Subject: Delivery drone for medical samples

We run a clinical laboratory and want to fly samples in from hospital roofs instead of sending them through traffic. Please design a delivery drone with a cargo box. We plan for 100 aircraft a year, for our own network and others like it.

Each flight carries up to 4 kg: samples in a cool carrier 220 mm wide, 180 mm high and 230 mm deep. Routes run to 15 km at up to 60 km/h. We ask for 22 minutes of hover at full load, with a fifth of the charge left. Take-off mass must stay under 25 kg.

The pads give a clear circle of 2.5 m. The box must be left on the pad with nobody near the aircraft. The samples stand a fall of 75 mm, no more. In flight the box must stay locked if power fails, and its holding must take three times the loaded weight. If one motor stops, the aircraft has to come down level, not tumble into the street.

One technician looks after each roof. He must change the battery by hand, and take the aircraft down without tools so that it passes a 900 mm stair door. It will stand in full sun, fly in moderate rain and now and then land hard, at twice its weight.

Our aim is a build cost of 12,000 euros with one battery, and no more than 50,000 euros of tooling for the whole aircraft.

We understand that you have a general prototype and small-series shop for metal, plastics and sheet, with electronics assembly, and outside suppliers for castings, forgings, mouldings, composites, extrusions, springs, finishing and catalogue parts.

The designer's answer:

**What has to be lifted**

I start with mass, because it sets everything else. I budget 15 kg for the aircraft with its pack and an empty box. Carbon tubes and plates would come closest to that. The cost aim points me to stock aluminium, which I can saw, drill and pin, and my estimate then rises to 17.2 kg. With 4 kg of load I design for 21.2 kg, or 208 N.

Four rotors are the simplest layout. In a 2.5 m circle with 100 mm between tips, four propellers of about 975 mm would fit, and they would need less power than six small ones. But when one of four stops, its opposite has nothing to balance it and the aircraft tips over. Eight rotors add two more motors, controllers and arms that the brief doesn't need. I take six.

Six propellers of 766 mm would just fill the circle. I choose 660 mm (26 inches), which gives a tip circle of about 2.2 m and leaves 150 mm all round for landing error. Neighbouring discs pass about 110 mm apart. The arms rise by 6 degrees. That puts the rotors 81 mm higher over the pad and costs 0.5% of the lift.

Each rotor carries 35 N in hover, at 2,700 rpm and 1.03 N m. The motor is rated at 1.5 N m and peaks at 2.1 N m, where the propeller gives 70 N. If one rotor stops I also idle its opposite. Four times 70 N is 280 N, still above 208 N. Each then carries 52 N, which takes about 1.55 N m, slightly over the rating for the few minutes of a landing. Those four can hold height and level, but can't hold the heading independently.

The motors are outrunners without gears: 120 rpm/V times 44.4 V is 5,300 rpm unloaded, enough for 3,800 rpm at full thrust. Stator and magnet ring are bought, and I build them round my own hub, bell and shaft on two sealed 688 bearings.

**Energy**

Shaft power in hover is 6 × 1.03 N m × 283 rad/s = 1.75 kW. With motor and controller losses I expect 2.1 kW. Twelve cells of 22 Ah at 44.4 V hold 977 Wh, and 80% of that lasts 0.37 h, or 22 minutes. The ideal figure for this disc area is 1.34 kW, so the propellers must reach about 77% of ideal. That is demanding and has to be measured.

Six cells in series would double the hover current from 48 to 96 A and give four times the loss in the same copper. At 44.4 V each arm's controller is limited to 27 A, and a 60 A connector has ample room.

**Arms that come off**

The technician must get through a 900 mm door. Folding arms are the usual answer. Folded down from the same joint, each rotor's centre would hang about 130 mm above the ground, too low for 330 mm blades, and blades turned level would foul their neighbours. The leads would also flex at every fold. Arms that unplug leave a core 729 mm wide, so I use those.

At full thrust the joint carries 70 N × 415 mm = 29 N m. A turned spigot enters a turned socket over 40 mm, and an M44 × 1 ring nut draws its collar home by hand. A greased O-ring brakes the nut. Nothing else locks it, so its hold under vibration has to be proved before release. Power and throttle pass through a connector inside. The key stands on top of the anticlockwise arms and underneath the clockwise ones, so the two kinds can't be swapped.

The tubes are 40 mm with a 1 mm wall, in 6061-T6. Where the tube leaves the frame the moment is 45 N m, and a section modulus of 1,165 mm³ gives 39 MPa. Even three times that at a pin hole stays below half of yield. In hover the hole sees 58 MPa, against a fatigue strength of about 97 MPa; vibration adds to it and has to be measured. Tubes are bonded and also pinned, so glue never sets a rotor's tilt.

The frame is two 2 mm aluminium plates, 55 mm apart, with six milled blocks between them. The arm's moment becomes about 860 N in each plate, shared by four M3 screws. The plates are laser-cut. Webs, deck and bay walls are routed from phenolic laminate.

**Letting go of the box**

A box inside the body would need doors under it. I hang it below the battery, between the legs, where it can leave straight down. It falls 57.5 mm to the pad.

The box is polypropylene sheet, folded hot and welded. Its rear hatch opens 256 × 210 mm, and about 256 mm of depth remains behind the lock. Two bars with two hooks each close under four keepers. One servo turns both through a crank that goes 5 degrees past centre onto a stop, so the load holds the latch shut without power.

Box and load weigh about 5 kg, or 49 N. Three times that is 37 N a keeper, or about 62 N on one if the carrier has slid into a corner. The hook bears at one end of the 30 mm wide lip, so I count half that width. At 19 mm reach and 2 mm thickness this gives about 118 MPa, against a yield of about 190 MPa. The load pushes on each link with about 19 N. Even with both links square to the 9 mm crank, that asks 0.34 N m of a servo rated at 2 N m. Two taper pins on a fresh box find their funnels under the bay from 8 mm aside.

The feet stand 620 mm apart. In a landing at twice the weight each side takes 208 N. The 25 × 1 mm leg sees 22 N m below its socket, and the 30 × 20 mm beam 37 N m at its hanger: about 50 MPa in each. At its tee the 20 × 1 mm skid sees up to 23 N m, or 85 MPa. All are 7075-T6, which yields near 500 MPa.

**Skins, fittings and rain**

Tooling money decides the skins. At 100 a year the two large shells are vacuum-formed in ASA, which stands sun. Both taper away from their seam so that they leave the tool. Pod covers and root fairings come to 600 each, which pays for two small moulds. The covers have 1 degree of draft. Odd-shaped fittings are printed in nylon powder and need no tool.

Rain may run through the pods. The body is closed on top, but spray can enter by the vents in its nose and flanks and by the bay's louvres. Pod floors have drain slots, the controllers are potted, and the power, signal and light boards need a coating that isn't in the model yet. A rubber grommet closes each arm and a foam gasket the lid.

**Leads, assembly and service**

The pack plugs blind into a dock on rubber bobbins. Two leads rise to a power board between the plates, and a pair with a throttle lead runs inside each arm. With only the pack's 200 A fuse, a short in one arm could set its leads on fire, or blow that fuse and stop all six rotors. So each arm's feed has its own 40 A fuse, soldered under the power board. That is half as much again as the controller's limit of 27 A. The heat that melts a fuse grows roughly with the square of its rating, so the arm's fuse needs about a twenty-fifth of what the pack's does, and goes first. The flight controller stands on four soft dampers: 1.6 N/mm under 75 g gives 23 Hz, about half the rotors' 45 Hz.

I build the frame and lower shell first, then push the root tubes in through the shell's ports and close the upper plate. The bay, finished round its latch, is bolted underneath. Main leads, deck, legs and antennas follow, then arms, lid and propellers. The pack goes in last. In service it slides out forward once two sprung catches are lifted.

**Check against the brief**

- Payload and carrier: met on size, with 36, 30 and 26 mm to spare; the box's 1.5 mm floor is to be load-tested before release with 12 kg, three times the load, because if it gives way in flight the carrier falls out.
- Hover for 22 minutes: estimated at 22, without margin; to be tested. A pack a tenth down in capacity gives 20, so larger cells or a lighter frame are needed.
- 15 km at 60 km/h: takes 15 minutes; cruise power to be tested.
- Take-off mass under 25 kg: met by estimate, 21.2 kg.
- 2.5 m circle: met on size, 2.2 m; landing within 150 mm of its middle is to be flight-tested in wind.
- Box left with nobody near: met, as the servo opens the latch on command. The rotors must keep idling meanwhile, since a full stop opens the main switch.
- Fall under 75 mm: met, 57.5 mm.
- Box locked without power: met by the past-centre crank.
- Three times the box's weight: the keepers hold; the whole latch is to be pull-tested.
- Level descent on a dead motor: missed if a short in its arm trips the pack's main switch, as all six rotors then stop. Otherwise thrust suffices; control is to be tested, and the heading will drift.
- 900 mm door without tools: met, 729 mm.
- Battery by hand: no tools, 4.9 kg of cells; the dock takes 56 N plus the plug's friction, which is still to be measured.
- Sun and rain: to be tested. The box's polypropylene must be a UV-stabilised grade.
- Hard landing: tubes and beam hold; the whole gear, with its printed tees and the bay walls that carry it, is to be drop-tested.
- Cost and tooling: not costed; parts and tools must be priced against 12,000 and 50,000 euros before release. Stock aluminium, formed shells, printed fittings and only two moulds serve them.

My trade-offs: the aircraft is 2.2 kg over my budget, in part because of its aluminium. A short in one arm can still trip the pack's main switch before that arm's fuse clears, and stop all six rotors. Here the need is missed: the switch's delay, and the current it must bear meanwhile, have to be worked out against the fuse's clearing time and proved on a shorted arm before release. The design doesn't settle them yet. After a stop that opens the main switch, the pack must be drawn and seated again.

design.py (build123d, millimetres) builds the pieces and their assembly, and ends with product, the parts list, where each made piece names the folder of its shop programs. Its other words: bodies: what moves as one, the first standing still; joins: how the copies of a body hold; joints: a tree, each at 0 in the pose drawn; stops: copies that meet at the end of a range; loops: pins that close a linkage; followers: pushed along until they touch; springs: their two ends; cables: drawn only; order: each copy with the way it comes from, and how far; show: about six seconds of the product at work; carries: the load of its use; yearly: how many are made in a year; spec: the ratings, loads, sizes and flows of such a product; drives: what moves each axis; tools: tool points with their payload; balances: it walks, flies, swims or balances. Part 1 of 4:

FILE: design.py
"""Six-rotor delivery drone with a cargo box. The nose points to -y."""
import math
from functools import cache

from build123d import *


X, Y, Z = Vector(1, 0, 0), Vector(0, 1, 0), Vector(0, 0, 1)
SIDES = (1, -1)
CUT = Mode.SUBTRACT


def sin(degrees):
    return math.sin(math.radians(degrees))


def cos(degrees):
    return math.cos(math.radians(degrees))


def tan(degrees):
    return math.tan(math.radians(degrees))


def polar(r, angle, across=0.0):
    """The point r out along a direction, and across to the left of it."""
    return (r * cos(angle) - across * sin(angle), r * sin(angle) + across * cos(angle))


def corners(x, y):
    return [(x, y), (-x, y), (-x, -y), (x, -y)]


M2_CLEAR, M3_CLEAR, M4_CLEAR = 2.4, 3.4, 4.5
PIN_GRIP = 0.02  # dowel holes are reamed this much under size
PILOT_29, PILOT_35 = 2.3, 2.8  # for tapping screws in plastics
CLINCH = {3: (4.2, 6.3, 1.5), 4: (5.4, 7.9, 2)}  # self-clinching nuts: shank, body and height
PLATE, PANEL = 2, 2

# ---- Rotor layout. "s" is measured along an arm from the centre line.
ARM_ANGLES = (300, 0, 60, 120, 180, 240)  # rotors 1 to 6
GAP_ANGLES = (30, 90, 150, 210, 270, 330)
SIDE_ARMS = (1, 4)  # the two that carry antennas
SPIN = (1, -1, 1, -1, 1, -1)  # 1: anticlockwise from above
BLADE_ANGLES = (0, 26, 0, 50, 70, 0)
DIHEDRAL, HUB_Z = 6, 506
TUBE_D, TUBE_WALL = 40, 1
TUBE_BORE = TUBE_D - 2 * TUBE_WALL
LAND_D, LAND_L = TUBE_BORE - 0.1, 30  # every end that is bonded into a tube
ROOT_S, ROOT_L, ARM_L = 73, 277, 360

# ---- Centre frame
FRAME_Z, FRAME_GAP = 491, 55
UPPER_Z = FRAME_Z + FRAME_GAP
BLOCK_R, BLOCK_L, BLOCK_W, BLOCK_CORNER = 70, 60, 52, 2
BLOCK_BORE, BLOCK_LIP = TUBE_D + 0.1, 37
BLOCK_AXIS = HUB_Z + BLOCK_R * tan(DIHEDRAL) - FRAME_Z  # height of the bore at the inner end
BLOCK_STOP = ROOT_S - BLOCK_R / cos(DIHEDRAL)  # along the bore, from the inner end to the lip
WINDOW_X, WINDOW_L, WINDOW_W, WINDOW_H, WINDOW_CORNER = 30, 44, 41, 43, 5.5
BLOCK_SCREW_X, BLOCK_SCREW_Y, BLOCK_TAP = (4, 56), 23, 9
PIN_HOLE_D, PIN_HOLE_S = 3.1, (BLOCK_R + BLOCK_SCREW_X[1] + (TUBE_D - TUBE_WALL) / 2 * sin(DIHEDRAL)) / cos(DIHEDRAL)
WEB_R, WEB_L, TAB_L, TAB_RELIEF, WEB_WINDOW = 115, 68, 24, 3, (44, 29)
STANDOFF_R, STUD, LONG_STUD, ACCESS_D = 68, 6, 8, 116
CONVERTER_ANGLES, CONVERTER_R, CONVERTER_PITCH, CONVERTER = (30, 210, 330), 98, 26, (22, 36, 14)
RISER_Y, RISER, RISER_ANGLES = 98, (36, 26), (90, 150, 270)  # the cable opening behind the battery, and two like it for cooling air
LEAD_SLOT = (16, 36)

# ---- Plug-in arm joint: an M44 x 1 ring nut draws the spigot into the socket. Outlines are (diameter, z, chamfer).
JOINT_THREAD, JOINT_PITCH, SOCKET_HEAD, SOCKET_BORE = 44, 1, 14, 35
CORD, CORD_BORE, CORD_GROOVE, NUT_MOUTH, NUT_MOUTH_L = 2, 41, (1.2, 3.8), 44.6, 5  # a greased O-ring, squeezed by 10%, brakes the nut
NOSE_L, COLLAR_D, COLLAR_T, SPIGOT_BORE = 40, 42.6, 3, 31
NUT_D, NUT_SKIRT, NUT_LIP, NUT_LIP_BORE, NUT_RELIEF = 48, 17, 3, TUBE_D + 0.3, 3
# The key enters before the connector does. It stands on top of the anticlockwise arms and under the clockwise ones, so they cannot be swapped
KEY_D, KEY_L, KEY_BACK, KEY_OUT, KEY_SLOT_W, KEY_SLOT_L = 3, 8, 7, 21, 3.1, 8
CLOCK_D, CLOCK_PLAY, CLOCK_L = 3, 0.05, 6  # pins that clock and keep socket and spigot in their tubes
TAIL_BORE, TAIL_STEP, TAIL_PIN, TAIL_END = 33, 29, 32.5, 36  # the socket's inner end; the last three from its shoulder
SOCKET_OUTSIDE = [(LAND_D, -TAIL_END, 0.5), (LAND_D, 0), (JOINT_THREAD, 0, 0.3), (JOINT_THREAD, CORD_GROOVE[0]), (CORD_BORE, CORD_GROOVE[0]),
                  (CORD_BORE, CORD_GROOVE[1]), (JOINT_THREAD, CORD_GROOVE[1]), (JOINT_THREAD, SOCKET_HEAD, 0.7)]
SOCKET_INSIDE = [(TAIL_BORE, -TAIL_END, 0.3), (TAIL_BORE, -TAIL_STEP), (SOCKET_BORE, -TAIL_STEP), (SOCKET_BORE, SOCKET_HEAD, 0.5)]
SPIGOT_OUTSIDE = [(SOCKET_BORE - 0.06, -NOSE_L, 0.8), (SOCKET_BORE - 0.06, 0), (COLLAR_D, 0, 0.2), (COLLAR_D, COLLAR_T, 0.2),
                  (LAND_D, COLLAR_T), (LAND_D, COLLAR_T + LAND_L, 0.5)]
SPIGOT_INSIDE = [(SPIGOT_BORE, -NOSE_L, 0.5), (SPIGOT_BORE, COLLAR_T), (SOCKET_BORE, COLLAR_T + 2), (SOCKET_BORE, COLLAR_T + LAND_L, 0.5)]
NUT_OUTSIDE = [(NUT_D, -NUT_SKIRT, 0.6), (NUT_D, NUT_LIP, 1.2)]
NUT_THREAD_Z = NUT_MOUTH_L - NUT_SKIRT
NUT_INSIDE = [(NUT_MOUTH, -NUT_SKIRT, 0.6), (NUT_MOUTH, NUT_THREAD_Z), (JOINT_THREAD, NUT_THREAD_Z + 0.3), (JOINT_THREAD, -NUT_RELIEF),
              (JOINT_THREAD + 0.4, -NUT_RELIEF), (JOINT_THREAD + 0.4, 0), (NUT_LIP_BORE, 0, 0.2), (NUT_LIP_BORE, NUT_LIP, 0.3)]
SOCKET_S = ROOT_S + ROOT_L
SPIGOT_S = SOCKET_S + SOCKET_HEAD
ARM_S = SPIGOT_S + COLLAR_T
HOLDER_FACE, HOLDER_WALL, HOLDER_FLOAT = 2, 1.3, 0.4
CONNECTOR_S, CONNECTOR_GAP = SOCKET_S - TAIL_STEP + HOLDER_FACE, 0.5  # the collar seats before the connector bottoms
PLUG_S = CONNECTOR_S + CONNECTOR_GAP
LANE_Z, SIGNAL_LANE, POWER_LEAD_D, SIGNAL_LEAD_D, GROMMET_T = -10, 9, 3.5, 2.5, 3  # where the leads lie in an arm

# ---- Motor pod. Its origin is where the rotor's axis crosses the arm's.
POD_D, POD_BOTTOM, POD_TOP, POD_WALL, POD_EDGE, POD_MOUTH, DRAFT = 101, -33, 31, 1.5, 3, 91, 1
POD_NECK, NECK_X, NECK_W, NECK_CORNER = 52, -56, 58, 6
MOTOR_S = ARM_S + ARM_L + POD_NECK
FLOOR_T = 1.5
FLOOR_TOP = POD_BOTTOM + FLOOR_T
MOUNT_W, BULKHEAD_T, MOUNT_BORE, MOUNT_SLOT = 44, 6, 35, (24, 11)  # the leads pass under the seat, which keeps its whole width
SEAT_Z, SEAT_T, SEAT_FILLET, NOSE_X, NOSE_R = 3, 4.5, 2, 26, 4.5  # the blades pass 5 over the cover's screws
DOWEL_D, DOWEL_X = 4, -POD_NECK - LAND_L / 2
FOOT_SCREWS = [(-POD_NECK + BULKHEAD_T / 2, side * 14) for side in SIDES]
COVER_SCREWS, SCALLOP = [(-POD_NECK + BULKHEAD_T / 2, side * 17) for side in SIDES], 13
ESC_X, ESC, ESC_PITCH, ESC_PLUG_X, PAD = -11, (62, 34, 12), 50, -34, (40, 32, 0.5)
LIGHT_X, LIGHT_BOARD, LIGHT_PITCH, LIGHT_PLUG_Y, LENS_D = 38, (13, 36), 28, 6.5, 10
LIGHT_POST, LIGHT_POST_D = 8, 4.2
POD_VENTS, POD_VENT = [(-9, side * y) for side in SIDES for y in (23, 29.5, 36)], (34, 4)  # drain and cooling slots
BOARD_T = 1.6
LIGHT_Z = POD_BOTTOM + LIGHT_POST + BOARD_T

# ---- Outrunner motor, 80 x 12 stator with 24 teeth, 28 magnets, two 688 bearings
BEARING_BORE, BEARING_D, BEARING_W = 8, 16, 5
BEARING_SEAT = BEARING_D - 0.008  # N7, with retaining compound, as the hub runs warm
WAVE_T, WAVE_FREE = 0.5, 1.2  # a wave washer under the bell preloads both bearings
MOTOR_PCD, PROP_PCD = 35, 23  # motor base 4 x M4, propeller seat 4 x M3
MOTOR_HOLES = [polar(MOTOR_PCD / 2, 45 + 90 * k) for k in range(4)]
PROP_HOLES = [polar(PROP_PCD / 2, 45 + 90 * k) for k in range(4)]
PILOT_D, PILOT_L, FLANGE_T, STATOR_Z, HUB_H, HUB_BORE = 20, 2, 6, 11, 25.5, 14
STATOR_D, STATOR_H, STATOR_BORE, TEETH, COIL_R, COIL_OVERHANG = 80, 12, 22, 24, 33, 3
RING_D, RING_BORE, RING_H, MAGNETS = 88, 85, 21, 28
BELL_NOSE, BELL_SPIGOT, BELL_WEB, BELL_H, BELL_BOSS, BELL_BORE = 1.5, 4, 5, 9, 30, 7.96
SPOKES, SPOKE_W, BELL_WINDOW, BELL_CORNER = 6, 6, (18, 39), 3.5
SHAFT_D, SHAFT_HEAD_D, SHAFT_HEAD_L, SHAFT_L = 7.99, 10, 9, 39.5  # g5: it slides through the bearings by hand, and is a press in the bell
SHIM_T, CLIP_GROOVE, CLIP_T = 0.5, 6, 0.7
GROOVE_Z, GROOVE_W = -(BELL_H + WAVE_T + HUB_H + PILOT_L + SHIM_T), CLIP_T + 0.05
HUB_OUTSIDE = [(PILOT_D - 0.05, -PILOT_L, 0.4), (PILOT_D - 0.05, 0), (MOUNT_W, 0, 0.4), (MOUNT_W, FLANGE_T, 0.4), (STATOR_BORE + 3, FLANGE_T),
               (STATOR_BORE + 3, STATOR_Z, 0.3), (STATOR_BORE - 0.05, STATOR_Z), (STATOR_BORE - 0.05, HUB_H, 0.5)]
HUB_INSIDE = [(BEARING_SEAT, -PILOT_L, 0.3), (BEARING_SEAT, BEARING_W - PILOT_L), (HUB_BORE, BEARING_W - PILOT_L), (HUB_BORE, HUB_H - BEARING_W),
              (BEARING_SEAT, HUB_H - BEARING_W), (BEARING_SEAT, HUB_H, 0.3)]
BELL_OUTSIDE = [(10.4, 0, 0.2), (10.4, BELL_NOSE), (RING_BORE - 0.06, BELL_NOSE, 0.4), (RING_BORE - 0.06, BELL_SPIGOT), (RING_D, BELL_SPIGOT),
                (RING_D, BELL_WEB, 0.3), (BELL_BOSS, BELL_WEB), (BELL_BOSS, BELL_H, 0.4)]
BELL_INSIDE = [(BELL_BORE, 0, 0.3), (BELL_BORE, BELL_H, 0.3)]
SHAFT_RELIEF = (7.6, 1)  # diameter and width, under the head
HUB_TOP = SEAT_Z + HUB_H
BELL_Z = HUB_TOP + WAVE_T
PROP_Z = BELL_Z + BELL_H

# ---- Propeller, 26 x 8.5 inches. Rows: radius, chord, thickness, blade angle, height.
PROP_HUB_D, PROP_HUB_H, WASHER_D, WASHER_T = 34, 8, 31, 2
BLADE = [(10, 22, 6, 0, 3.6), (32, 28, 6, 4, 3.8), (58, 39, 6, 13, 4.6), (88, 54, 5.5, 19, 3), (125, 60, 5, 16, 3), (170, 55, 4.2, 11.5, 3.5),
         (220, 46, 3.4, 9, 4), (265, 36, 2.6, 7.5, 4.5), (300, 26, 2, 6.5, 5), (320, 17, 1.5, 6, 5.3), (330, 8, 1, 6, 5.5)]

# ---- Vacuum-formed shells. Rows: half width, z. The plan is an oval: two half rounds and a short straight.
SHELL_WALL, SHELL_STRAIGHT, SHELL_R = 1.5, 26, 168.5
SEAM_Z, GASKET_T, GASKET_GAP, GASKET_W = 575, 3, 2, 4
LID_Z = SEAM_Z + GASKET_GAP
BELLY = [(147, FRAME_Z), (155, 498), (161.5, 510), (165, 527), (166.8, 548), (SHELL_R, SEAM_Z)]
DOME = [(SHELL_R, LID_Z), (166, 589), (160, 600), (150, 608.5), (131, 616), (108, 620.5)]
HUMP = [(108, 620.5), (100, 625), (94, 635), (87, 648), (79, 655.5), (68, 658.5), (55, 659.5)]
LID_POST, LID_STUD, WELL_D, WELL_R = 65, 12, 12, 14
LID_SCREWS = [polar(BLOCK_R + BLOCK_SCREW_X[1], a) for a in ARM_ANGLES]
WELL_Z = UPPER_Z + PLATE + LID_POST
SHELL_SCREWS = [polar(127, a) for a in GAP_ANGLES if a % 180 != 90]
NOSE_LENS_X, NOSE_LENS_Z, NOSE_LENS_D, WINDOW_Y = 26, 552, 14, -176.5
NOSE_VENT, NOSE_VENT_Z = (20, 3.5), 541
NOSE_CAMERA, NOSE_CAMERA_Y, NOSE_PITCH = (72, 16, 12), -158, 24
STATUS_X, STATUS_Y, STATUS, STATUS_LEAD_X = 43, -140, (22, 8, 5), 36
# Root fairing. Rows: s, half width, half height, rise of the middle.
FAIRING_WALL, FAIRING_LAND, PORT_PLAY, PORT_L = 1.5, 6, 0.2, 45
FAIRING = [(140, 33.6, 31.6, 5), (180, 33, 31, 5), (191, 30.9, 29.4, 4.2), (202, 27.3, 26.3, 2.5), (213, 23.6, 23.3, 0.8), (224, 21.7, 21.7, 0)]
FAIRING_S = FAIRING[0][0]
GILL_S, GILL_Z, GILL_W = (192, 208), (-4, 2), 3  # cooling slots in both flanks

# ---- Antennas on the side arms
ANTENNA_X, DISC_Z, DISC_D, DISC_H, DISC_PCD = 280, 654, 100, 26, 30
ANTENNA_Z = HUB_Z + ANTENNA_X * tan(DIHEDRAL)
CLAMP_D, CLAMP_L, CLAMP_GAP, CLAMP_EAR_Y, CLAMP_EAR_W, CLAMP_EAR_T = 46, 28, 1, 27, 12, 5
MAST_D, MAST_WALL, MAST_L, MAST_SEAT = 16, 1, 94, 23  # its seat lies over the arm's axis
MAST_FOOT_D, MAST_FOOT_H, MAST_SLEEVE_D, MAST_HEAD_H, MAST_FLANGE, MAST_FLANGE_T = 26, 46, 21, 16, 38, 4
STEM_ROOT, STEM_TIP, COAX_BORE, SMA_PLUG_L = 16, 12, 6, 20  # the leads' inner plugs are MMCX, 4.5 across
STEM_Z, WHIP_L, WHIP_D, SMA_D, JACK_L, COAX_HOLE = 460, 191, 13, 6.35, 10, 8  # SMA: 1/4-36

# ---- Bay
BAY_W, BAY_L, BAY_Z = 280, 260, 342
BAY_TOP, POST = FRAME_Z - PLATE, 8
INNER_X, INNER_Y = BAY_W / 2 - PANEL, BAY_L / 2 - PANEL
POST_X, POST_Y = INNER_X - POST / 2, INNER_Y - POST / 2
SIDE_SCREW_Z, END_SCREW_Z, APRON_SCREW_Z, POST_TAP = (350, 415, 470), (358, 378, 462), (358, 378), 10
LOUVRES, LOUVRE = [(side * y, 440) for side in SIDES for y in (12, 36, 60, 84)], (60, 8)
APRON_TOP = 387.5
BRACKET, BRACKET_T, BRACKET_L, BRACKET_DROP, BRACKET_SCREW_Y = 20, 2, 66, 11, (-24, 0, 24)  # hangs each side wall from the arm block over it
DOCK_BAR, DOCK_BAR_Z, DOCK_BAR_X = (258, 10, 6), 483, (68, 118)  # takes the battery plug's push to the posts
BUTTON_X, BUTTON_Z, BUTTON_D, BUTTON_L = 106, 440, 10, 20
MARKER, MARKER_Z, MARKER_PITCH = (26, 30, 18), 353, 17
BOOM_L = 50  # holds the lens 65 ahead of the box, so that it sees 13 degrees aft of plumb
RANGER, RANGER_Z, RANGER_PITCH, LEAD_HOLE = (36, 30, 18), 402, 24, 8

# ---- Cargo latch
TRAY_Z, TRAY_T, TRAY_BEND = 387.5, 1.5, 1.5  # top of the latch frame
TRAY_SIDE_Z, TRAY_END_Z, TRAY_SIDE_L, TRAY_END_L = 367, BAY_Z, 228, 248
TRAY_SCREW_X, TRAY_SCREW_Y, TRAY_SCREW_Z = 116, 95, 375  # all four flanges are screwed to the bay's walls, next to the posts
TRAY_WINDOWS = [((0, -56), (168, 96)), ((0, 46), (168, 76))]
TRAY_SLOT_AT, TRAY_SLOT = (-42, 104), (26, 12)
HOOK_Z, HOOK_T, HOOK_HUB, HOOK_EYE, HOOK_LEVER, HOOK_SWING = 370, 6, 7, 4.5, 12, 60
HOOK_DROP, THROAT, TOE_FLAT, TOE_T, HOOK_BACK = 19, 4, 8, 6, 9
TOE_TIP, TOE_TIP_R = (16, -21), 1.5  # the toe picks up a box that is held 5 low
BAR_D, CROSS_PIN_D, BUSH_D, BUSH_COLLAR_D, BUSH_COLLAR = 6, 2.5, 8, 12, 2
BAR_L = 2 * INNER_Y - 1
BUSH_OUTSIDE = [(BUSH_D + 0.05, -TRAY_T, 0.3), (BUSH_D + 0.05, 0), (BUSH_COLLAR_D, 0), (BUSH_COLLAR_D, BUSH_COLLAR, 0.3)]
BUSH_INSIDE = [(BAR_D + 0.1, -TRAY_T, 0.2), (BAR_D + 0.1, BUSH_COLLAR, 0.3)]
CRANK_R, CRANK_T, CRANK_EYE, CRANK_HUB, TAIL_L, TAIL_W, PAST_CENTRE, LATCH_STROKE = 9, 4, 4, 6, 20, 6, 5, 111
LINK_L, LINK_T, LINK_W, LINK_EYE, SHOULDER_D, SHOULDER_L = 71, 3, 6, 4.5, 4, 3.5
SPLINE_TEETH, SPLINE_D, SPLINE_ROOT = 25, 5.9, 5.4  # 25-tooth servo spline
HOOK_PIN = polar(HOOK_LEVER, HOOK_SWING / 2 - 90)
CRANK_PIN = polar(CRANK_R, -PAST_CENTRE)
CRANK_Z = HOOK_Z + HOOK_PIN[1]
HOOK_X = CRANK_PIN[0] + math.sqrt(LINK_L ** 2 - CRANK_PIN[1] ** 2) - HOOK_PIN[0]
TRAY_INNER_Y = INNER_Y - TRAY_T
HOOK_Y = TRAY_INNER_Y - BUSH_COLLAR - 0.3 - HOOK_T / 2
CRANK_Y = HOOK_Y - HOOK_T / 2 - SHOULDER_L  # the face that carries the links
SERVO, SERVO_OFFSET, SERVO_EARS = (40, 20, 36), 10, (48, 10)  # standard servo: 40 x 20, holes 48 x 10
SERVO_RISE, EAR_T = 17, 2.5  # from the ears' seat to the spline's end
SERVO_Y = CRANK_Y - SERVO_RISE
CARRIER_W, CARRIER_T, CARRIER_LOW, STOP_Z, STOP_W = 62, 7, 14, 14.5, 8
SWITCH, SWITCH_PITCH, SWITCH_HOLE_Z, PLUNGER_X, PLUNGER_OUT = (20, 6.5, 10), 9.5, -7, 5, 1
BOX_SWITCH_X, SWITCH_SET = -35, 1  # each switch is set in slots, this far either way
# Two taper pins on the box find their funnels from 8 aside, and centre it before the keepers reach the frame.
GUIDE_D, GUIDE_TIP, GUIDE_L, GUIDE_TAPER, GUIDE_STUD = 12, 3, 30, 12, 10
FUNNEL_Z, FUNNEL_D, FUNNEL_BORE, FUNNEL_MOUTH, FUNNEL_BASE, FUNNEL_SCREWS = 345, 17, 13.5, 20, 12, [(14, -5), (14, 5)]

# ---- Battery: two stacks of six pouch cells
PACK_Z, PACK_TOP, PACK_W, PACK_REAR, PACK_WALL, PACK_RIB = 391, 478, 192, 84, 1.6, (7, 4)
CELLS, CELLS_X, CELLS_Y, TAB_BLOCK, BMS, BMS_PITCH = (92, 190, 64), 48.2, -16, 18, (160, 70, 12), 140
HOLD_DOWN_X, KEEL, CELL_PAD = 88, (3, 2.6), (176, 60, 5)
CELL_STRIP, SWELLING = (10, 180, 6), 4.2  # room over the cells, which foam strips fill
RAIL_X, RAIL_W, RAIL_H, RAIL_L, RAIL_SCREW_X, RAIL_SCREW_PITCH, RAIL_PLAY = 94, 20, 11.5, 210, 109, 80, 0.4
RAIL_Y = RAIL_L / 2 - INNER_Y  # the battery's face stops on the rails' ends
RAIL_FLARE, PACK_LEAD, RIB_LEAD = (4, 12), 3, 15  # the pack finds its rails from 7 aside
HORN = (12, 8, 11)  # at the rear upper corners: upside down, the pack strikes the rails' ends
PLUG_X, PLUG_Z, PLUG_PITCH, PLUG_NOSE, PLUG_REACH, PLUG_GRIP = -68, 465, 38, (30, 16), 18, 12
# The dock floats on four rubber bobbins. The plug bottoms in it and squeezes them: 56 N pushed home, 28 N when the pack rests on its catches.
DOCK_W, DOCK_Z, DOCK_FUNNEL, DOCK_PITCH, BOBBIN_D, BOBBIN_L, BOBBIN_FREE = 38, (-16, 12), 2.5, (24, 16), 8, 8, 10
MINUS_Z, PLUS_Z, SENSOR_X, SENSOR_SCREW_Z, SENSOR_BORE = 468, 454, -36, (444, 458), 13  # the ring lug passes through the sensor
# Its face and catches
FACE_W, FACE_T, FACE_Z, FACE_TOP, FACE_CORNER = 255, 5, 388.5, 483, 5
FACE_SCREW_X, CATCH_X, FACE_SCREW_Z = 105, 42, (457, 426)
FACE_POCKET_X, FACE_POCKET = 77, (32, 78)  # in its back
HANDLE_W, HANDLE_OUT, HANDLE_Z, HANDLE_BAR = 18, 36, (398, 478), 9
CATCH_Z, CATCH_H, CATCH_W, CATCH_DEPTH, CATCH_EAR, CATCH_REACH, CATCH_TRAVEL = 396, 14, 27, 14, 7, 13, 6
BOLT_W, BOLT_T, BOLT_L, BOLT_LEAD, BOLT_RAMP, CATCH_PLAY, CATCH_CORNER = 14, 8, 11.5, 7, 30, 0.3, 3.5
BOLT_FRONT, BOLT_MIDDLE, GUIDE_RIB = CATCH_DEPTH - BOLT_T, CATCH_DEPTH - BOLT_T / 2, 5.5
CATCH_Y = -INNER_Y + CATCH_PLAY
SPRING_D, SPRING_WIRE, SPRING_COILS, SPRING_FREE, SPRING_L, SPRING_POCKET = 5, 0.5, 12, 26, 20, (5.5, 8)
HOUSING_W, HOUSING_DEPTH, BOLT_PLAY = 34, 17, 0.7

# ---- Landing gear
TRACK, FOOT_D, FOOT_L, SPLAY = 620, 38, 60, 20
BEAM_Z, BEAM_W, BEAM_H, BEAM_WALL, BEAM_CORNER, BEAM_L = 345, 30, 20, 1.2, 2.5, 448
SLEEVE_D, SLEEVE_BORE = 6, 4.2  # the beam's bolts clamp through sleeves
LEG_D, LEG_L, SKID_D, SKID_L, LEG_WALL = 25, 325, 20, 490, 1
LEG_X = TRACK / 2 - (BEAM_Z - FOOT_D / 2) * tan(SPLAY)
LEG_RUN = (BEAM_Z - FOOT_D / 2) / cos(SPLAY)
SADDLE_X, SADDLE_W, SADDLE_BASE, SADDLE_BOLT_X, SADDLE_FILLET = (-33, 35), 35, 4, (-27, 20), 6
BOSS_W, BOSS_CORNER, LEG_SEAT, BOSS_ROOT, BOSS_END, LEG_BOLT = 31, 13, 10, 21, 43, 32  # the last four down the leg
TEE_SLEEVE_D, TEE_L, TEE_D, TEE_H, TEE_BOLT_Z, TEE_BOLT_Y = 28, 56, 32, 48, 36, 21
TEE_SEAT = LEG_RUN - LEG_SEAT - LEG_L
HANGER_T, HANGER_W, HANGER_Z, HANGER_BAR, HANGER_SCREW_Y = 8, 44, 349, 14, 45
HANGER_X = INNER_X - TRAY_T - HANGER_T / 2

# ---- Cargo box
BOX_W, BOX_L, BOX_TOP, BOX_H, BOX_T, BOX_BEND = 346, 270, 339.5, 276, 1.5, 5  # drawn up 0.5 into the bay's bumpers
BOX_Z, BOX_SEAM = BOX_TOP - BOX_H, 0.2
END_RECESS, END_BEND, END_FLANGE_BACK = 16, 2, 14
HATCH, HATCH_T, HATCH_OPENING = (278, 232), 2.5, (256, 210)  # in the rear face, clear of the legs
HINGE_X, HINGE_PITCH, HINGE_L, HINGE_LEAF, HINGE_T, KNUCKLE_D = -143, 140, 40, 20, 2, 6
LOCK_X, LOCK_D, LOCK_FLATS, LOCK_L, LOCK_SHAFT, LOCK_SQUARE = 112, 12, 10.6, 8, 8, 6  # quarter-turn lock
CAM_T, CAM_W, CAM_CRANK, CAM_L = 2, 14, 11.5, 26
RUNNER_X, RUNNER, RUNNER_BEVEL = 57, (28, 200, 6), 30
LINER, LINER_T = (305, 250), 6
KEEPER_T, KEEPER_L, KEEPER_LIP, KEEPER_FOOT, KEEPER_PITCH, KEEPER_SCREW = 2, 30, 19, 23, 16, 15
KEEPER_X, KEEPER_Y = HOOK_X + 1 + KEEPER_LIP, TRAY_INNER_Y - 2 - KEEPER_L / 2
KEEPER_RISE = HOOK_Z - HOOK_DROP - BOX_TOP
GUIDE_AT = (KEEPER_X + KEEPER_SCREW, KEEPER_Y - KEEPER_PITCH / 2)
BACKING, BACKING_T, BACKING_WAIST = (234, 30), 3, 12

# ---- Boards and avionics
POWER_FLAT, POWER_POST_R, BOARD_POST_H, BOARD_HOLE, POWER_T = 52, 52, 10, 3.2, 2.0
POWER_Z = FRAME_Z + BOARD_POST_H
POWER_TOP = POWER_Z + POWER_T
XT60_R, XT60_PITCH, TERMINAL_X, TERMINAL_Y, TERMINAL_H, FEED_R = 38, 7.2, 8, 20, 8, 41
XT60, XT60_BODY, XT60_NOSE, XT60_FACE = (16, 15.5, 8), 10, 5.8, 8  # the plug's size; the socket's body and nose, and from its pins to the mating face
LUG_T, LUG_L, BARREL_D, PLUG_H = 1.5, 22, 8, 7
TERMINALS = [(side * TERMINAL_X, TERMINAL_Y) for side in SIDES]
FUSE_D, FUSE_L, FUSE_RISE, FUSE_FOOT = 10.3, 38, 0.5, (6, 5)
FUSES = [(11 * (k - 2.5), -7.5) for k in range(6)]  # side by side under the power board, clear of the sockets' and terminals' pins
TERMINAL_W, GUARD_H, GUARD_WALL, GUARD_FOOT, GUARD_CHEEK = 12, 18, 1.6, 2, 10  # the guard's cheeks stand on the board this far beyond the terminals' middle
CONVERTER_SIDES, CONVERTER_PLUG = (1, 1, -1), 8
DECK_RISE, DECK_T = 10, 2.5  # on its eight studs the loaded deck rings at 115 Hz, over the 90 Hz of the blades in hover
DECK_Z = UPPER_Z + PLATE + DECK_RISE
DECK_TOP = DECK_Z + DECK_T
DECK_ARMS = [((0, 0), (220, 78)), ((0, 0), (100, 254)), ((0, -83), (62, 166))]
DECK_ANGLES = [a for a in GAP_ANGLES if a % 180 != 90]
ARM_LEAD_Y, BAY_LEAD_Y, COAX_X = 46, 106, 50  # where leads rise through the deck
DECK_SLOTS = [((0, ARM_LEAD_Y), (62, 7)), ((0, BAY_LEAD_Y), (36, 7)), ((COAX_X, 0), (8, 26)), ((-COAX_X, 0), (8, 26)), ((0, 0), (36, 56)),
              ((0, -132), (10, 22))]
# Hollow dampers of 0.4 N/mm each put the 75 g on the tray at 23 Hz, half the rotors' speed in hover.
DAMPERS, DAMPER_D, DAMPER_H, DAMPER_WALL, CARRIAGE = corners(28, 31), 15, 14, 0.8, (70, 76)
CARRIAGE_Z = DECK_TOP + DAMPER_H
PILOT_BOX, COMPUTER, RADIO = (44, 70, 16), (90, 54, 22), (44, 68, 15)
PILOT_PITCH, COMPUTER_Y, COMPUTER_PITCH, RADIO_X, RADIO_PITCH = 54, -85, 70, 86, 52
COMPASS_AT, COMPASS_D, COMPASS_H, COMPASS_PITCH, COMPASS_POST = (49, 22), 36, 10, 16, 70
SIGNAL_Y, SIGNAL_BOARD, SIGNAL_POSTS = 78, (94, 44), corners(42, 17)
SIGNAL_Z = DECK_TOP + BOARD_POST_H
# Plugs on the signal board: name, x, y
SIGNAL_PLUGS = {**{f"arm {k + 1}": (x, -16) for k, x in enumerate((5, 25, 15, -15, -25, -5))},
                "autopilot": (-20, -2), "servo": (7, 14), "latch switch": (-9, 14), "box switch": (-18, 14),
                "button": (19, 14), "supply": (30, 14)}


# ---------------------------------------------------------------- Modelling helpers
def at_x(x):
    return Plane.YZ.offset(x)


def at_y(y):
    """Sketches here are drawn in x and z, and extrude toward -y."""
    return Plane.XZ.offset(-y)


def at_z(z):
    return Plane.XY.offset(z)


def seat(at, way, x_way=None):
    """A place whose z points along way."""
    return Plane(origin=at, z_dir=way, x_dir=x_way).location


def brick(xs, ys, zs, mode=Mode.ADD):
    """A box between limits, as a feature of the part being built."""
    with Locations(tuple((a + b) / 2 for a, b in (xs, ys, zs))):
        Box(*(abs(b - a) for a, b in (xs, ys, zs)), mode=mode)


def rods(starts, way, d, length, mode=Mode.ADD):
    """Cylinders that run from their starts along way, as a feature of the part being built."""
    with Locations(*(seat(start, way) for start in starts)):
        Cylinder(d / 2, length, align=(Align.CENTER, Align.CENTER, Align.MIN), mode=mode)


def span(size, middle=0.0):
    return (middle - size / 2, middle + size / 2)


def lifted(points, z):
    return [(x, y, z) for x, y in points]


def holes(points, d):
    """Round holes in the sketch being drawn."""
    with Locations(*points):
        Circle(d / 2, mode=CUT)


def chamfered(outline):
    """A closed outline of (diameter, z, chamfer) corners as (radius, z) points."""
    points, out = [Vector(c[0] / 2, c[1]) for c in outline], []
    for k, (corner, p) in enumerate(zip(outline, points)):
        neighbours = (points[k - 1], points[(k + 1) % len(points)])
        out += [p + (n - p).normalized() * corner[2] for n in neighbours] if len(corner) > 2 else [p]
    return [(p.X, p.Y) for p in out]


def half_section(outside, inside=None):
    """The sketch of a round piece, to revolve about z."""
    inside = inside or [(0, outside[0][1]), (0, outside[-1][1])]
    with BuildSketch(Plane.XZ) as section:
        with BuildLine():
            Polyline(chamfered(outside + inside[::-1]), close=True)
        make_face()
    return section.sketch


def folded_section(plane, outer, inner, t, r):
    """The sketch of a folded strip from the sharp corners of its two faces; each bend has r inside and r + t outside."""
    with BuildSketch(plane) as section:
        with BuildLine():
            Polyline(outer + inner[::-1], close=True)
        make_face()
        for k in range(1, len(outer) - 1):
            before, here, after = (Vector(p) for p in outer[k - 1:k + 2])
            opening = (before - here).normalized() + (after - here).normalized()
            wide_first = opening.dot(Vector(inner[k]) - here) > 0
            for point, wide in ((outer[k], wide_first), (inner[k], not wide_first)):
                fillet(section.vertices().sort_by_distance(Vector(point))[0], r + t * wide)
    return section.sketch


# ---------------------------------------------------------------- Places
ARM = [Rot(0, 0, a) * Pos(0, 0, HUB_Z) * Rot(0, -DIHEDRAL, 0) for a in ARM_ANGLES]  # x along the arm, z along its rotor's axis
POD = [arm * Pos(MOTOR_S, 0, 0) for arm in ARM]
ROTOR = [pod * Rot(0, 0, blade - a) for pod, blade, a in zip(POD, BLADE_ANGLES, ARM_ANGLES)]
BLOCK = [Rot(0, 0, a) * Pos(BLOCK_R, 0, FRAME_Z) for a in ARM_ANGLES]
HALVES = [Rot(0, 0, 0), Rot(0, 0, 180)]  # the +x side and the -x side
KEYED = [arm * Rot(90 - 90 * spin, 0, 0) for arm, spin in zip(ARM, SPIN)]  # z toward the key
ANTENNA = [half * Pos(ANTENNA_X, 0, ANTENNA_Z) for half in HALVES]
SADDLE = [half * Pos(LEG_X, 0, BEAM_Z) for half in HALVES]
TEE = [half * Pos(TRACK / 2, 0, FOOT_D / 2) * Rot(0, -SPLAY, 0) for half in HALVES]
SWITCH_Y = SWITCH[1] / 2 - TRAY_INNER_Y
SWITCHES = [seat((HOOK_X + HOOK_PIN[0] + HOOK_EYE + PLUNGER_OUT, SWITCH_Y, CRANK_Z + PLUNGER_X), -X, -Z),  # latch shut
            *(half * seat((BOX_SWITCH_X, SWITCH_Y, BOX_TOP + PLUNGER_OUT), -Z, X) for half in HALVES)]  # box seated, in front and behind


# ---------------------------------------------------------------- Centre frame
def block_holes():
    return [polar(BLOCK_R + x, a, side * BLOCK_SCREW_Y) for a in ARM_ANGLES for x in BLOCK_SCREW_X for side in SIDES]


def outermost(axis):
    """The four block holes that lie furthest out along x (0) or y (1), and all the others."""
    points = sorted(block_holes(), key=lambda point: -round(abs(point[axis]), 3))
    return points[:4], points[4:]


def gap_points(r, angles=GAP_ANGLES):
    return [polar(r, a) for a in angles]


def converter_holes():
    return [polar(CONVERTER_R, a, side * CONVERTER_PITCH / 2) for a in CONVERTER_ANGLES for side in SIDES]


def plate_openings():
    """Slots for the webs' tabs, and a window at each block."""
    with PolarLocations(WEB_R, len(GAP_ANGLES), GAP_ANGLES[0]):
        SlotCenterToCenter(TAB_L + 0.2, PANEL + 0.2, rotation=90, mode=CUT)
    with PolarLocations(BLOCK_R + WINDOW_X, len(ARM_ANGLES)):
        RectangleRounded(WINDOW_L - 4, WINDOW_W - 3, WINDOW_CORNER, mode=CUT)


def plate_holes():
    """Screw holes of the lower and of the upper plate."""
    shared = block_holes() + gap_points(STANDOFF_R)
    return (shared + gap_points(POWER_POST_R) + converter_holes() + SHELL_SCREWS,
            shared + LID_SCREWS)


@cache
def make_lower_plate():
    """Floor of the centre frame and roof of the bay."""
    with BuildPart() as part:
        with BuildSketch():
            RectangleRounded(BAY_W, BAY_L, PANEL)
            holes(plate_holes()[0], M3_CLEAR)
            holes(corners(POST_X, POST_Y), M4_CLEAR)
            plate_openings()
            Circle(POWER_POST_R - 6, mode=CUT)
            for angle in RISER_ANGLES:
                with Locations(polar(RISER_Y, angle)):
                    RectangleRounded(*RISER, 4, rotation=angle - 90, mode=CUT)
        extrude(amount=PLATE)
    return part.part


@cache
def make_upper_plate():
    with BuildPart() as part:
        with BuildSketch() as plan:
            Polygon(*(polar(BLOCK_R + BLOCK_L + 1, a, side * (BLOCK_W / 2 + 2)) for a in sorted(ARM_ANGLES) for side in (-1, 1)), align=None)
            fillet(plan.vertices(), 6)
            holes(plate_holes()[1], M3_CLEAR)
            plate_openings()
            Circle(ACCESS_D / 2, mode=CUT)
            with PolarLocations(CONVERTER_R + 2, len(GAP_ANGLES), GAP_ANGLES[0]):
                RectangleRounded(LEAD_SLOT[0] + 2, LEAD_SLOT[1], 4, mode=CUT)
        extrude(amount=PLATE)
    return part.part


@cache
def make_side_web():
    """Shear web between two arm blocks; its tabs stand in the plates."""
    with BuildPart() as part:
        with BuildSketch():
            Rectangle(WEB_L, FRAME_GAP - 0.1)
            Rectangle(TAB_L, FRAME_GAP + 2 * PLATE - 0.4)
            holes(corners((TAB_L + TAB_RELIEF) / 2, FRAME_GAP / 2 - 0.05), TAB_RELIEF)
            RectangleRounded(*WEB_WINDOW, 8, mode=CUT)
        extrude(amount=PANEL)
    return part.part


@cache
def make_arm_block():
    """A root tube is bonded into its two rings, and pinned by the stud of a lid post."""
    way = Vector(cos(DIHEDRAL), 0, sin(DIHEDRAL))
    start = Vector(0, 0, BLOCK_AXIS)
    with BuildPart() as part:
        with BuildSketch():
            with Locations((BLOCK_L / 2, 0)):
                RectangleRounded(BLOCK_L, BLOCK_W, BLOCK_CORNER)
            with Locations((WINDOW_X, 0)):
                RectangleRounded(WINDOW_L, WINDOW_W, WINDOW_CORNER, mode=CUT)
        extrude(amount=FRAME_GAP)
        with BuildSketch(Plane.XZ):
            with Locations((WINDOW_X, FRAME_GAP / 2)):
                RectangleRounded(WINDOW_L, WINDOW_H, WINDOW_CORNER)
        extrude(amount=BLOCK_W, both=True, mode=CUT)
        rods([start + way * BLOCK_STOP], way, BLOCK_BORE, 2 * BLOCK_L, CUT)
        rods([start - way * BLOCK_STOP], way, BLOCK_LIP, BLOCK_L, CUT)
        for z, into in ((0, Z), (FRAME_GAP, -Z)):
            tapped([(x, side * BLOCK_SCREW_Y, z) for x in BLOCK_SCREW_X for side in SIDES], into, 3, BLOCK_TAP)
        rods([(BLOCK_SCREW_X[1], 0, FRAME_GAP)], -Z, 3, FRAME_GAP / 2, CUT)
    return part.part


def bracket_holes():
    """In the leg under the roof, and in the leg on the wall."""
    return [(INNER_X - BLOCK_R - BLOCK_SCREW_X[1], side * BLOCK_SCREW_Y, 0) for side in SIDES], [(0, y, BRACKET_DROP) for y in BRACKET_SCREW_Y]


@cache
def make_roof_bracket():
    """An angle along y, drawn upside down with its corner at the origin."""
    roof, wall = bracket_holes()
    with BuildPart() as part:
        brick((0, BRACKET), span(BRACKET_L), (0, BRACKET))
        brick((BRACKET_T, BRACKET), span(BRACKET_L), (BRACKET_T, BRACKET), CUT)
        rods(roof, Z, M3_CLEAR, BRACKET_T, CUT)
        rods(wall, X, CLINCH[3][0], BRACKET_T, CUT)
    return part.part


def tapped(mouths, way, d, depth):
    """Blind coarse threads, drilled three pitches deeper."""
    pitch = {3: 0.5, 4: 0.7}[d]
    rods(mouths, way, d, depth, CUT)
    rods(mouths, way, d - pitch, depth + 3 * pitch, CUT)


# ---------------------------------------------------------------- Arms
def tube_section(d, wall):
    with BuildSketch() as section:
        Circle(d / 2)
        Circle(d / 2 - wall, mode=CUT)
    return section.sketch


def coax_holes():
    """Along the root tube: where the upright mast and stem meet its wall."""
    middle = ANTENNA_X / cos(DIHEDRAL) - ROOT_S
    return [(side, middle + side * TUBE_D / 2 * tan(DIHEDRAL)) for side in SIDES]


def root_holes():
    """Diameter and place of the holes that clock a root tube to its block, and the socket to the tube."""
    return [(PIN_HOLE_D, PIN_HOLE_S - ROOT_S), (CLOCK_D + CLOCK_PLAY, ROOT_L - TAIL_PIN)]


def arm_holes():
    """The same for the spigot and the motor mount in an arm tube."""
    return [(CLOCK_D + CLOCK_PLAY, LAND_L / 2), (DOWEL_D + CLOCK_PLAY, ARM_L + POD_NECK + DOWEL_X)]


@cache
def make_root_tube():
    """Along z, with x upward on the aircraft."""
    with BuildPart() as part:
        extrude(tube_section(TUBE_D, TUBE_WALL), ROOT_L)
        for d, z in root_holes():
            rods([(0, 0, z)], X, d, TUBE_D, CUT)
    return part.part


@cache
def make_antenna_tube():
    """A root tube with two holes for the coax leads."""
    with BuildPart() as part:
        add(make_root_tube())
        for side, z in coax_holes():
            rods([(0, 0, z)], X * side, COAX_HOLE, TUBE_D, CUT)
    return part.part


@cache
def make_arm_tube():
    with BuildPart() as part:
        extrude(tube_section(TUBE_D, TUBE_WALL), ARM_L)
        for d, z in arm_holes():
            rods([(0, -TUBE_D, z)], Y, d, 2 * TUBE_D, CUT)
    return part.part


@cache
def make_arm_socket():
    """Reamed right through, so that it is pinned with its slot up or down."""
    with BuildPart() as part:
        revolve(half_section(SOCKET_OUTSIDE, SOCKET_INSIDE), Axis.Z)
        with BuildSketch(Plane.YZ):
            with Locations((0, SOCKET_HEAD)):
                SlotCenterToCenter(2 * KEY_SLOT_L, KEY_SLOT_W, rotation=90)
        extrude(amount=JOINT_THREAD, mode=CUT)
        rods([(-TUBE_D, 0, -TAIL_PIN)], X, CLOCK_D - PIN_GRIP, 2 * TUBE_D, CUT)
    return part.part


@cache
def make_arm_spigot():
    with BuildPart() as part:
        revolve(half_section(SPIGOT_OUTSIDE, SPIGOT_INSIDE), Axis.Z)
        rods([(0, 0, -KEY_BACK)], X, KEY_D - PIN_GRIP, SOCKET_BORE, CUT)
        rods([(0, -TUBE_D, COLLAR_T + LAND_L / 2)], Y, CLOCK_D - PIN_GRIP, 2 * TUBE_D, CUT)
    return part.part


@cache
def make_ring_nut():
    """Knurled outside."""
    with BuildPart() as part:
        revolve(half_section(NUT_OUTSIDE, NUT_INSIDE), Axis.Z)
    return part.part


def connector_holder(d, length, body):
    """A cup that runs along x from the mating face. Half of the arm's connector, `body` long, is bonded into it against a shoulder."""
    lower = Pos(0, 0, -XT60[2] / 2)
    with BuildPart() as part:
        rods([(0, 0, 0)], X, d, length)
        rods([(HOLDER_FACE, 0, 0)], X, d - 2 * HOLDER_WALL, length, CUT)
        extrude(xt60_section(0, -HOLDER_WALL).moved(lower), body + HOLDER_WALL, dir=X)
        extrude(xt60_section(0, -0.15).moved(lower), body, dir=X, mode=CUT)
        brick((body, body + HOLDER_WALL), span(XT60[1] - 3), span(2 * XT60[2]), CUT)
    return part.part


@cache
def make_socket_holder():
    """Its flange stands on the socket's step, and the socket's pin clocks it."""
    with BuildPart() as part:
        add(connector_holder(TAIL_BORE - 0.3, XT60_BODY, XT60_BODY))
        extrude(at_x(0) * tube_section(SOCKET_BORE - 0.3, 2), HOLDER_FACE, dir=X)
        rods([(CONNECTOR_S - SOCKET_S + TAIL_PIN, 0, -XT60[2])], -Z, CLOCK_D + 0.1, TUBE_D, CUT)
    return part.part


@cache
def make_plug_holder():
    """It floats in the spigot, so that the plug finds its socket; the key's inner end clocks and keeps it."""
    key = SPIGOT_S - KEY_BACK - PLUG_S
    with BuildPart() as part:
        add(connector_holder(SPIGOT_BORE - 2 * HOLDER_FLOAT, key + 1.5 * KEY_D, XT60[0]))
        rods([(key, 0, -TUBE_D)], Z, KEY_D + HOLDER_FLOAT, 2 * TUBE_D, CUT)
    return part.part


def lanes():
    """Diameter and y of the three leads in an arm."""
    return [(POWER_LEAD_D, XT60_PITCH / 2), (POWER_LEAD_D, -XT60_PITCH / 2), (SIGNAL_LEAD_D, SIGNAL_LANE)]


@cache
def make_arm_grommet():
    """A rubber plug in the motor mount's slot: it grips the leads and keeps rain out of the arm."""
    with BuildPart() as part:
        with BuildSketch():
            with Locations((LANE_Z, 0)):
                SlotOverall(MOUNT_SLOT[0] + 0.8, MOUNT_SLOT[1] + 0.8, rotation=90)
            for d, y in lanes():
                holes([(LANE_Z, -y)], d)
        extrude(amount=GROMMET_T)
    return part.part


def fairing_section(row, grow=0.0):
    s, half_width, half_height, rise = row
    with BuildSketch(at_x(s - FAIRING_S)) as section:
        with Locations((0, rise)):
            Ellipse(half_width + grow, half_height + grow - 0.01)
    return section.sketch


def fairing_body(grow):
    """The fairing's outside, or with a negative grow the room in it."""
    sections = [fairing_section(row, grow) for row in FAIRING]
    r = FAIRING[-1][1]
    with BuildPart() as body:
        loft(sections[:2])
        loft(sections[1:])
        if grow:
            loft([fairing_section((FAIRING[-1][0] + run, TUBE_D / 2, TUBE_D / 2, 0), play) for run, play in ((0, 0.21), (FAIRING_LAND, 0.1))])
        else:
            loft([sections[-1], fairing_section((FAIRING[-1][0] + FAIRING_LAND, r - 0.3, r - 0.3, 0))])
    return body.part


@cache
def make_root_fairing():
    """Blends the tube into the shell."""
    with BuildPart() as part:
        add(fairing_body(0))
        add(fairing_body(-FAIRING_WALL), mode=CUT)
        for z in GILL_Z:
            brick([s - FAIRING_S for s in GILL_S], span(2 * TUBE_D), span(GILL_W, z), CUT)
    return part.part


# ---------------------------------------------------------------- Motor pods
def seat_plan(back):
    """The sketch of the motor's seat, drawn back to x = back."""
    with BuildSketch() as plan:
        add(hull([((0, 0), MOUNT_W / 2), ((NOSE_X, 0), NOSE_R)]))
        with Locations((back / 2, 0)):
            Rectangle(-back, MOUNT_W)
    return plan.sketch


@cache
def make_motor_mount():
    """Plug in the arm's end, bulkhead and motor seat in one piece, with a fillet over and under the seat's root."""
    wall_x, roof = -POD_NECK + BULKHEAD_T, POD_TOP - POD_WALL
    with BuildPart() as part:
        with BuildSketch(at_x(-POD_NECK)):
            with Locations((0, (FLOOR_TOP + roof) / 2)):
                Rectangle(MOUNT_W, roof - FLOOR_TOP)
            holes([(0, MOUNT_W / 2 + SCALLOP)], 2 * SCALLOP)
        extrude(amount=BULKHEAD_T)
        revolve(half_section([(LAND_D, -LAND_L, 0.5), (LAND_D, 0)]).rotate(Axis.Y, 90).moved(Pos(-POD_NECK, 0, 0)), Axis.X)
        rods([(-POD_NECK, 0, 0)], -X, MOUNT_BORE, LAND_L, CUT)
        with BuildSketch(at_x(-POD_NECK)):
            with Locations((0, LANE_Z)):
                SlotOverall(*MOUNT_SLOT)
        extrude(amount=BULKHEAD_T, mode=CUT)
        with BuildSketch(at_z(SEAT_Z - SEAT_T)):
            add(seat_plan(wall_x))
            holes([(0, 0)], PILOT_D)
            holes(MOTOR_HOLES, M4_CLEAR)
            holes([(NOSE_X, 0)], 3)
        extrude(amount=SEAT_T)
        with BuildSketch(Plane.XZ):
            with Locations((wall_x + SEAT_FILLET / 2, SEAT_Z - SEAT_T / 2)):
                Rectangle(SEAT_FILLET, SEAT_T + 2 * SEAT_FILLET)
            holes(pair(SEAT_T + 2 * SEAT_FILLET, wall_x + SEAT_FILLET, SEAT_Z - SEAT_T / 2), 2 * SEAT_FILLET)
        extrude(amount=MOUNT_W / 2, both=True)
        rods([(DOWEL_X, -TUBE_D, 0)], Y, DOWEL_D - PIN_GRIP, 2 * TUBE_D, CUT)
        tapped(lifted(FOOT_SCREWS, FLOOR_TOP), Z, 3, 8)
        tapped(lifted(COVER_SCREWS, roof), -Z, 3, 8)
    return part.part


def hull(circles):
    """The sketch of a belt drawn round circles, (centre, radius), that are listed anticlockwise."""
    touches = []
    for (a, ra), (b, rb) in zip(circles, circles[1:] + circles[:1]):
        run = Vector(b) - Vector(a)
        out = math.degrees(math.atan2(run.Y, run.X) - math.acos((ra - rb) / run.length))
        touches.append((Vector(a) + Vector(polar(ra, out)), Vector(b) + Vector(polar(rb, out)), out))
    with BuildSketch() as plan:
        with BuildLine():
            for k, (centre, r) in enumerate(circles):
                arrives, leaves = touches[k - 1], touches[k]
                CenterArc(centre, r, arrives[2], (leaves[2] - arrives[2]) % 360)
                Line(leaves[0], leaves[1])
        make_face()
    return plan.sketch_local


def pod_plan(inset=0.0):
    neck = [(NECK_X + NECK_CORNER, side * (NECK_W / 2 - NECK_CORNER)) for side in SIDES]
    return hull([((0, 0), POD_D / 2 - inset), *((centre, NECK_CORNER - inset) for centre in neck)])


def light_holes():
    return [(LIGHT_X, side * LIGHT_PITCH / 2) for side in SIDES]

def pod_body(inset):
    with BuildPart() as body:
        extrude(pod_plan(inset).moved(Pos(0, 0, POD_BOTTOM)), POD_TOP - POD_BOTTOM - inset, dir=Z, taper=DRAFT)
        fillet(body.edges().group_by(Axis.Z)[-1], POD_EDGE - inset)
    return body.part


def cover_outside():
    with BuildPart() as body:
        add(pod_body(0))
        rods([(0, 0, POD_TOP)], -Z, POD_MOUTH, POD_WALL, CUT)
        rods(lifted(COVER_SCREWS, POD_TOP), -Z, M3_CLEAR, POD_WALL, CUT)
    return body.part


def cover_room():
    """The hollow, and the slot by which the cover drops over the tube."""
    with BuildPart() as body:
        with BuildSketch(at_x(NECK_X)):
            add(hull([((0, 0), TUBE_D / 2 + 0.3), ((0, POD_BOTTOM), TUBE_D / 2 + 0.3 - POD_BOTTOM * tan(DRAFT))]))
        extrude(amount=BULKHEAD_T)
        add(pod_body(0), mode=Mode.INTERSECT)
        add(pod_body(POD_WALL))
    return body.part


@cache
def make_pod_cover():
    """Cowl round motor and controller; it is screwed onto the mount's bulkhead."""
    with BuildPart() as part:
        add(cover_outside())
        add(cover_room(), mode=CUT)
    return part.part


def esc_holes():
    return [(ESC_X + side * ESC_PITCH / 2, 0) for side in SIDES]


@cache
def make_pod_floor():
    """Closes the pod and takes the controller's heat."""
    with BuildPart() as part:
        with BuildSketch():
            add(pod_plan(POD_WALL + 0.3))
            holes(FOOT_SCREWS + esc_holes() + [(NOSE_X, 0)], M3_CLEAR)
            holes(light_holes(), LIGHT_POST_D)
            holes([(LIGHT_X, 0)], LENS_D + 0.2)
            with Locations(*POD_VENTS):
                SlotOverall(*POD_VENT, mode=CUT)
        extrude(amount=FLOOR_T)
    return part.part


@cache
def make_light_board():
    with BuildPart() as part:
        with BuildSketch():
            RectangleRounded(*LIGHT_BOARD, 2)
            holes([(0, side * LIGHT_PITCH / 2) for side in SIDES], BOARD_HOLE)
        extrude(amount=BOARD_T)
    return part.part


@cache
def make_stator_hub():
    with BuildPart() as part:
        revolve(half_section(HUB_OUTSIDE, HUB_INSIDE), Axis.Z)
        rods(lifted(MOTOR_HOLES, 0), Z, 4, FLANGE_T, CUT)
    return part.part


@cache
def make_rotor_bell():
    """Spoked cap of the rotor; the magnet ring is bonded to its rim."""
    with BuildPart() as part:
        revolve(half_section(BELL_OUTSIDE, BELL_INSIDE), Axis.Z)
        with BuildSketch() as windows:
            Circle(BELL_WINDOW[1])
            Circle(BELL_WINDOW[0], mode=CUT)
            with PolarLocations(RING_D / 4, SPOKES):
                Rectangle(RING_D / 2, SPOKE_W, mode=CUT)
            fillet(windows.vertices(), BELL_CORNER)
        extrude(amount=BELL_H, mode=CUT)
        rods(lifted(PROP_HOLES, 0), Z, 3, BELL_H, CUT)
    return part.part


@cache
def make_motor_shaft():
    """The head centres the propeller and takes the thrust from the bell."""
    with BuildPart() as part:
        revolve(half_section([(SHAFT_D, -SHAFT_L, 0.5), (SHAFT_D, GROOVE_Z - GROOVE_W), (CLIP_GROOVE, GROOVE_Z - GROOVE_W), (CLIP_GROOVE, GROOVE_Z),
                              (SHAFT_D, GROOVE_Z), (SHAFT_D, -SHAFT_RELIEF[1]), (SHAFT_RELIEF[0], -SHAFT_RELIEF[1]), (SHAFT_RELIEF[0], 0),
                              (SHAFT_HEAD_D - 0.04, 0), (SHAFT_HEAD_D - 0.04, SHAFT_HEAD_L, 0.5)]), Axis.Z)
    return part.part


@cache
def make_propeller_plate():
    with BuildPart() as part:
        with BuildSketch():
            Circle(WASHER_D / 2)
            holes([(0, 0)], SHAFT_HEAD_D + 0.2)
            holes(PROP_HOLES, M3_CLEAR)
        extrude(amount=WASHER_T)
    return part.part


# ---------------------------------------------------------------- Shells
def inside_of(rows):
    """Rows one wall further in; those at the seam stay level with it."""
    line = Edge.make_spline([Vector(row) for row in rows])
    points = [line.position_at(k / 8) + line.tangent_at(k / 8).rotate(Axis.Z, 90) * SHELL_WALL for k in range(9)]
    return [(p.X, min(p.Y, SEAM_Z) if rows is BELLY else max(p.Y, LID_Z)) for p in points[:-1]] + [(points[-1].X, SEAM_Z if rows is BELLY else points[-1].Y)]


def shell_body(curves, z0):
    """A solid of oval plan from rows that run upward, flat at both ends; z0 becomes its origin."""
    half = SHELL_STRAIGHT / 2
    with BuildPart() as body:
        with BuildSketch(Plane.XZ.shift_origin((0, 0, -z0))) as section:
            with BuildLine():
                for rows in curves:
                    Spline(rows)
                low, high = Vector(curves[0][0]), Vector(curves[-1][-1])
                Polyline(high, (0, high.Y), (0, low.Y), low)
            make_face()
        extrude(amount=half, both=True)
        revolve(section.sketch.moved(Pos(0, half, 0)), Axis((0, half, 0), Z), 180)
        add(body.part.rotate(Axis.Z, 180))
    return body.part


def wells(grow):
    """Cuts the lid's screw seats: ball-shaped dishes with flat floors, or with a grow their undersides."""
    rise, r = math.sqrt(WELL_R ** 2 - (WELL_D / 2) ** 2), WELL_R + grow
    with Locations(*lifted(LID_SCREWS, WELL_Z + SHELL_WALL + rise - LID_Z)):
        Sphere(r, arc_size1=-math.degrees(math.asin((rise + grow) / r)), align=None, mode=CUT)


@cache
def tub_room():
    """The lower shell's hollow. Its origin lies on the lower plate."""
    with BuildPart() as body:
        add(shell_body([inside_of(BELLY)], FRAME_Z))
        brick(span(2 * BAY_W), span(2 * BAY_W), (-1, SHELL_WALL), CUT)
    return body.part


def tub_opening():
    """The sketch of the opening in its floor, round the frame."""
    with BuildSketch() as plan:
        RegularPolygon(WEB_R + 3, 6, major_radius=False)
        Circle(BLOCK_R + BLOCK_L - 3, mode=Mode.INTERSECT)
        with PolarLocations(BLOCK_R + BLOCK_L / 2, len(ARM_ANGLES)):
            RectangleRounded(BLOCK_L + 2, BLOCK_W + 2, BLOCK_CORNER + 1)
    return plan.sketch


def tub_holes():
    return {M3_CLEAR: SHELL_SCREWS, 4: pair(2 * STATUS_LEAD_X, y=STATUS_Y, along="x")}


def arm_port(arm):
    """The opening for one fairing."""
    with BuildPart() as body:
        extrude(fairing_section(FAIRING[0], PORT_PLAY), PORT_L)
    return Pos(0, 0, -FRAME_Z) * arm * Pos(FAIRING_S, 0, 0) * body.part


def nose_lenses(y, z0=0.0):
    return [(side * NOSE_LENS_X, y, NOSE_LENS_Z - z0) for side in SIDES]


@cache
def make_lower_shell():
    """A tub that stands on the lower plate, with six ports for the arms, and two windows over two vents in its nose."""
    with BuildPart() as part:
        add(shell_body([BELLY], FRAME_Z))
        add(tub_room(), mode=CUT)
        extrude(tub_opening(), 2 * SHELL_WALL, mode=CUT)
        for d, points in tub_holes().items():
            rods(lifted(points, 0), Z, d, 2 * SHELL_WALL, CUT)
        add([arm_port(arm) for arm in ARM], mode=CUT)
        rods(nose_lenses(NOSE_CAMERA_Y, FRAME_Z), -Y, NOSE_LENS_D + 0.1, 30, CUT)
        with BuildSketch(at_y(NOSE_CAMERA_Y)):
            with Locations(*both(NOSE_LENS_X, [NOSE_VENT_Z - FRAME_Z])):
                SlotOverall(*NOSE_VENT)
        extrude(amount=30, mode=CUT)
    return part.part


@cache
def lid_room():
    """The upper shell's hollow. Its origin lies on the gasket."""
    dome, hump = inside_of(DOME), inside_of(HUMP)
    with BuildPart() as body:
        add(shell_body([dome[:-1] + hump[:1], hump], LID_Z))
        wells(SHELL_WALL)
    return body.part


@cache
def make_upper_shell():
    """The lid; the compass stands in its hump."""
    with BuildPart() as part:
        add(shell_body([DOME, HUMP], LID_Z))
        wells(0)
        add(lid_room(), mode=CUT)
        rods(lifted(LID_SCREWS, WELL_Z - LID_Z), Z, M4_CLEAR, SHELL_WALL, CUT)
    return part.part


@cache
def make_shell_gasket():
    """Closed-cell foam on the tub's rim, squeezed by a third."""
    with BuildPart() as part:
        with BuildSketch():
            SlotCenterToCenter(SHELL_STRAIGHT, 2 * SHELL_R, rotation=90)
            SlotCenterToCenter(SHELL_STRAIGHT, 2 * (SHELL_R - GASKET_W), rotation=90, mode=CUT)
        extrude(amount=GASKET_T)
    return part.part
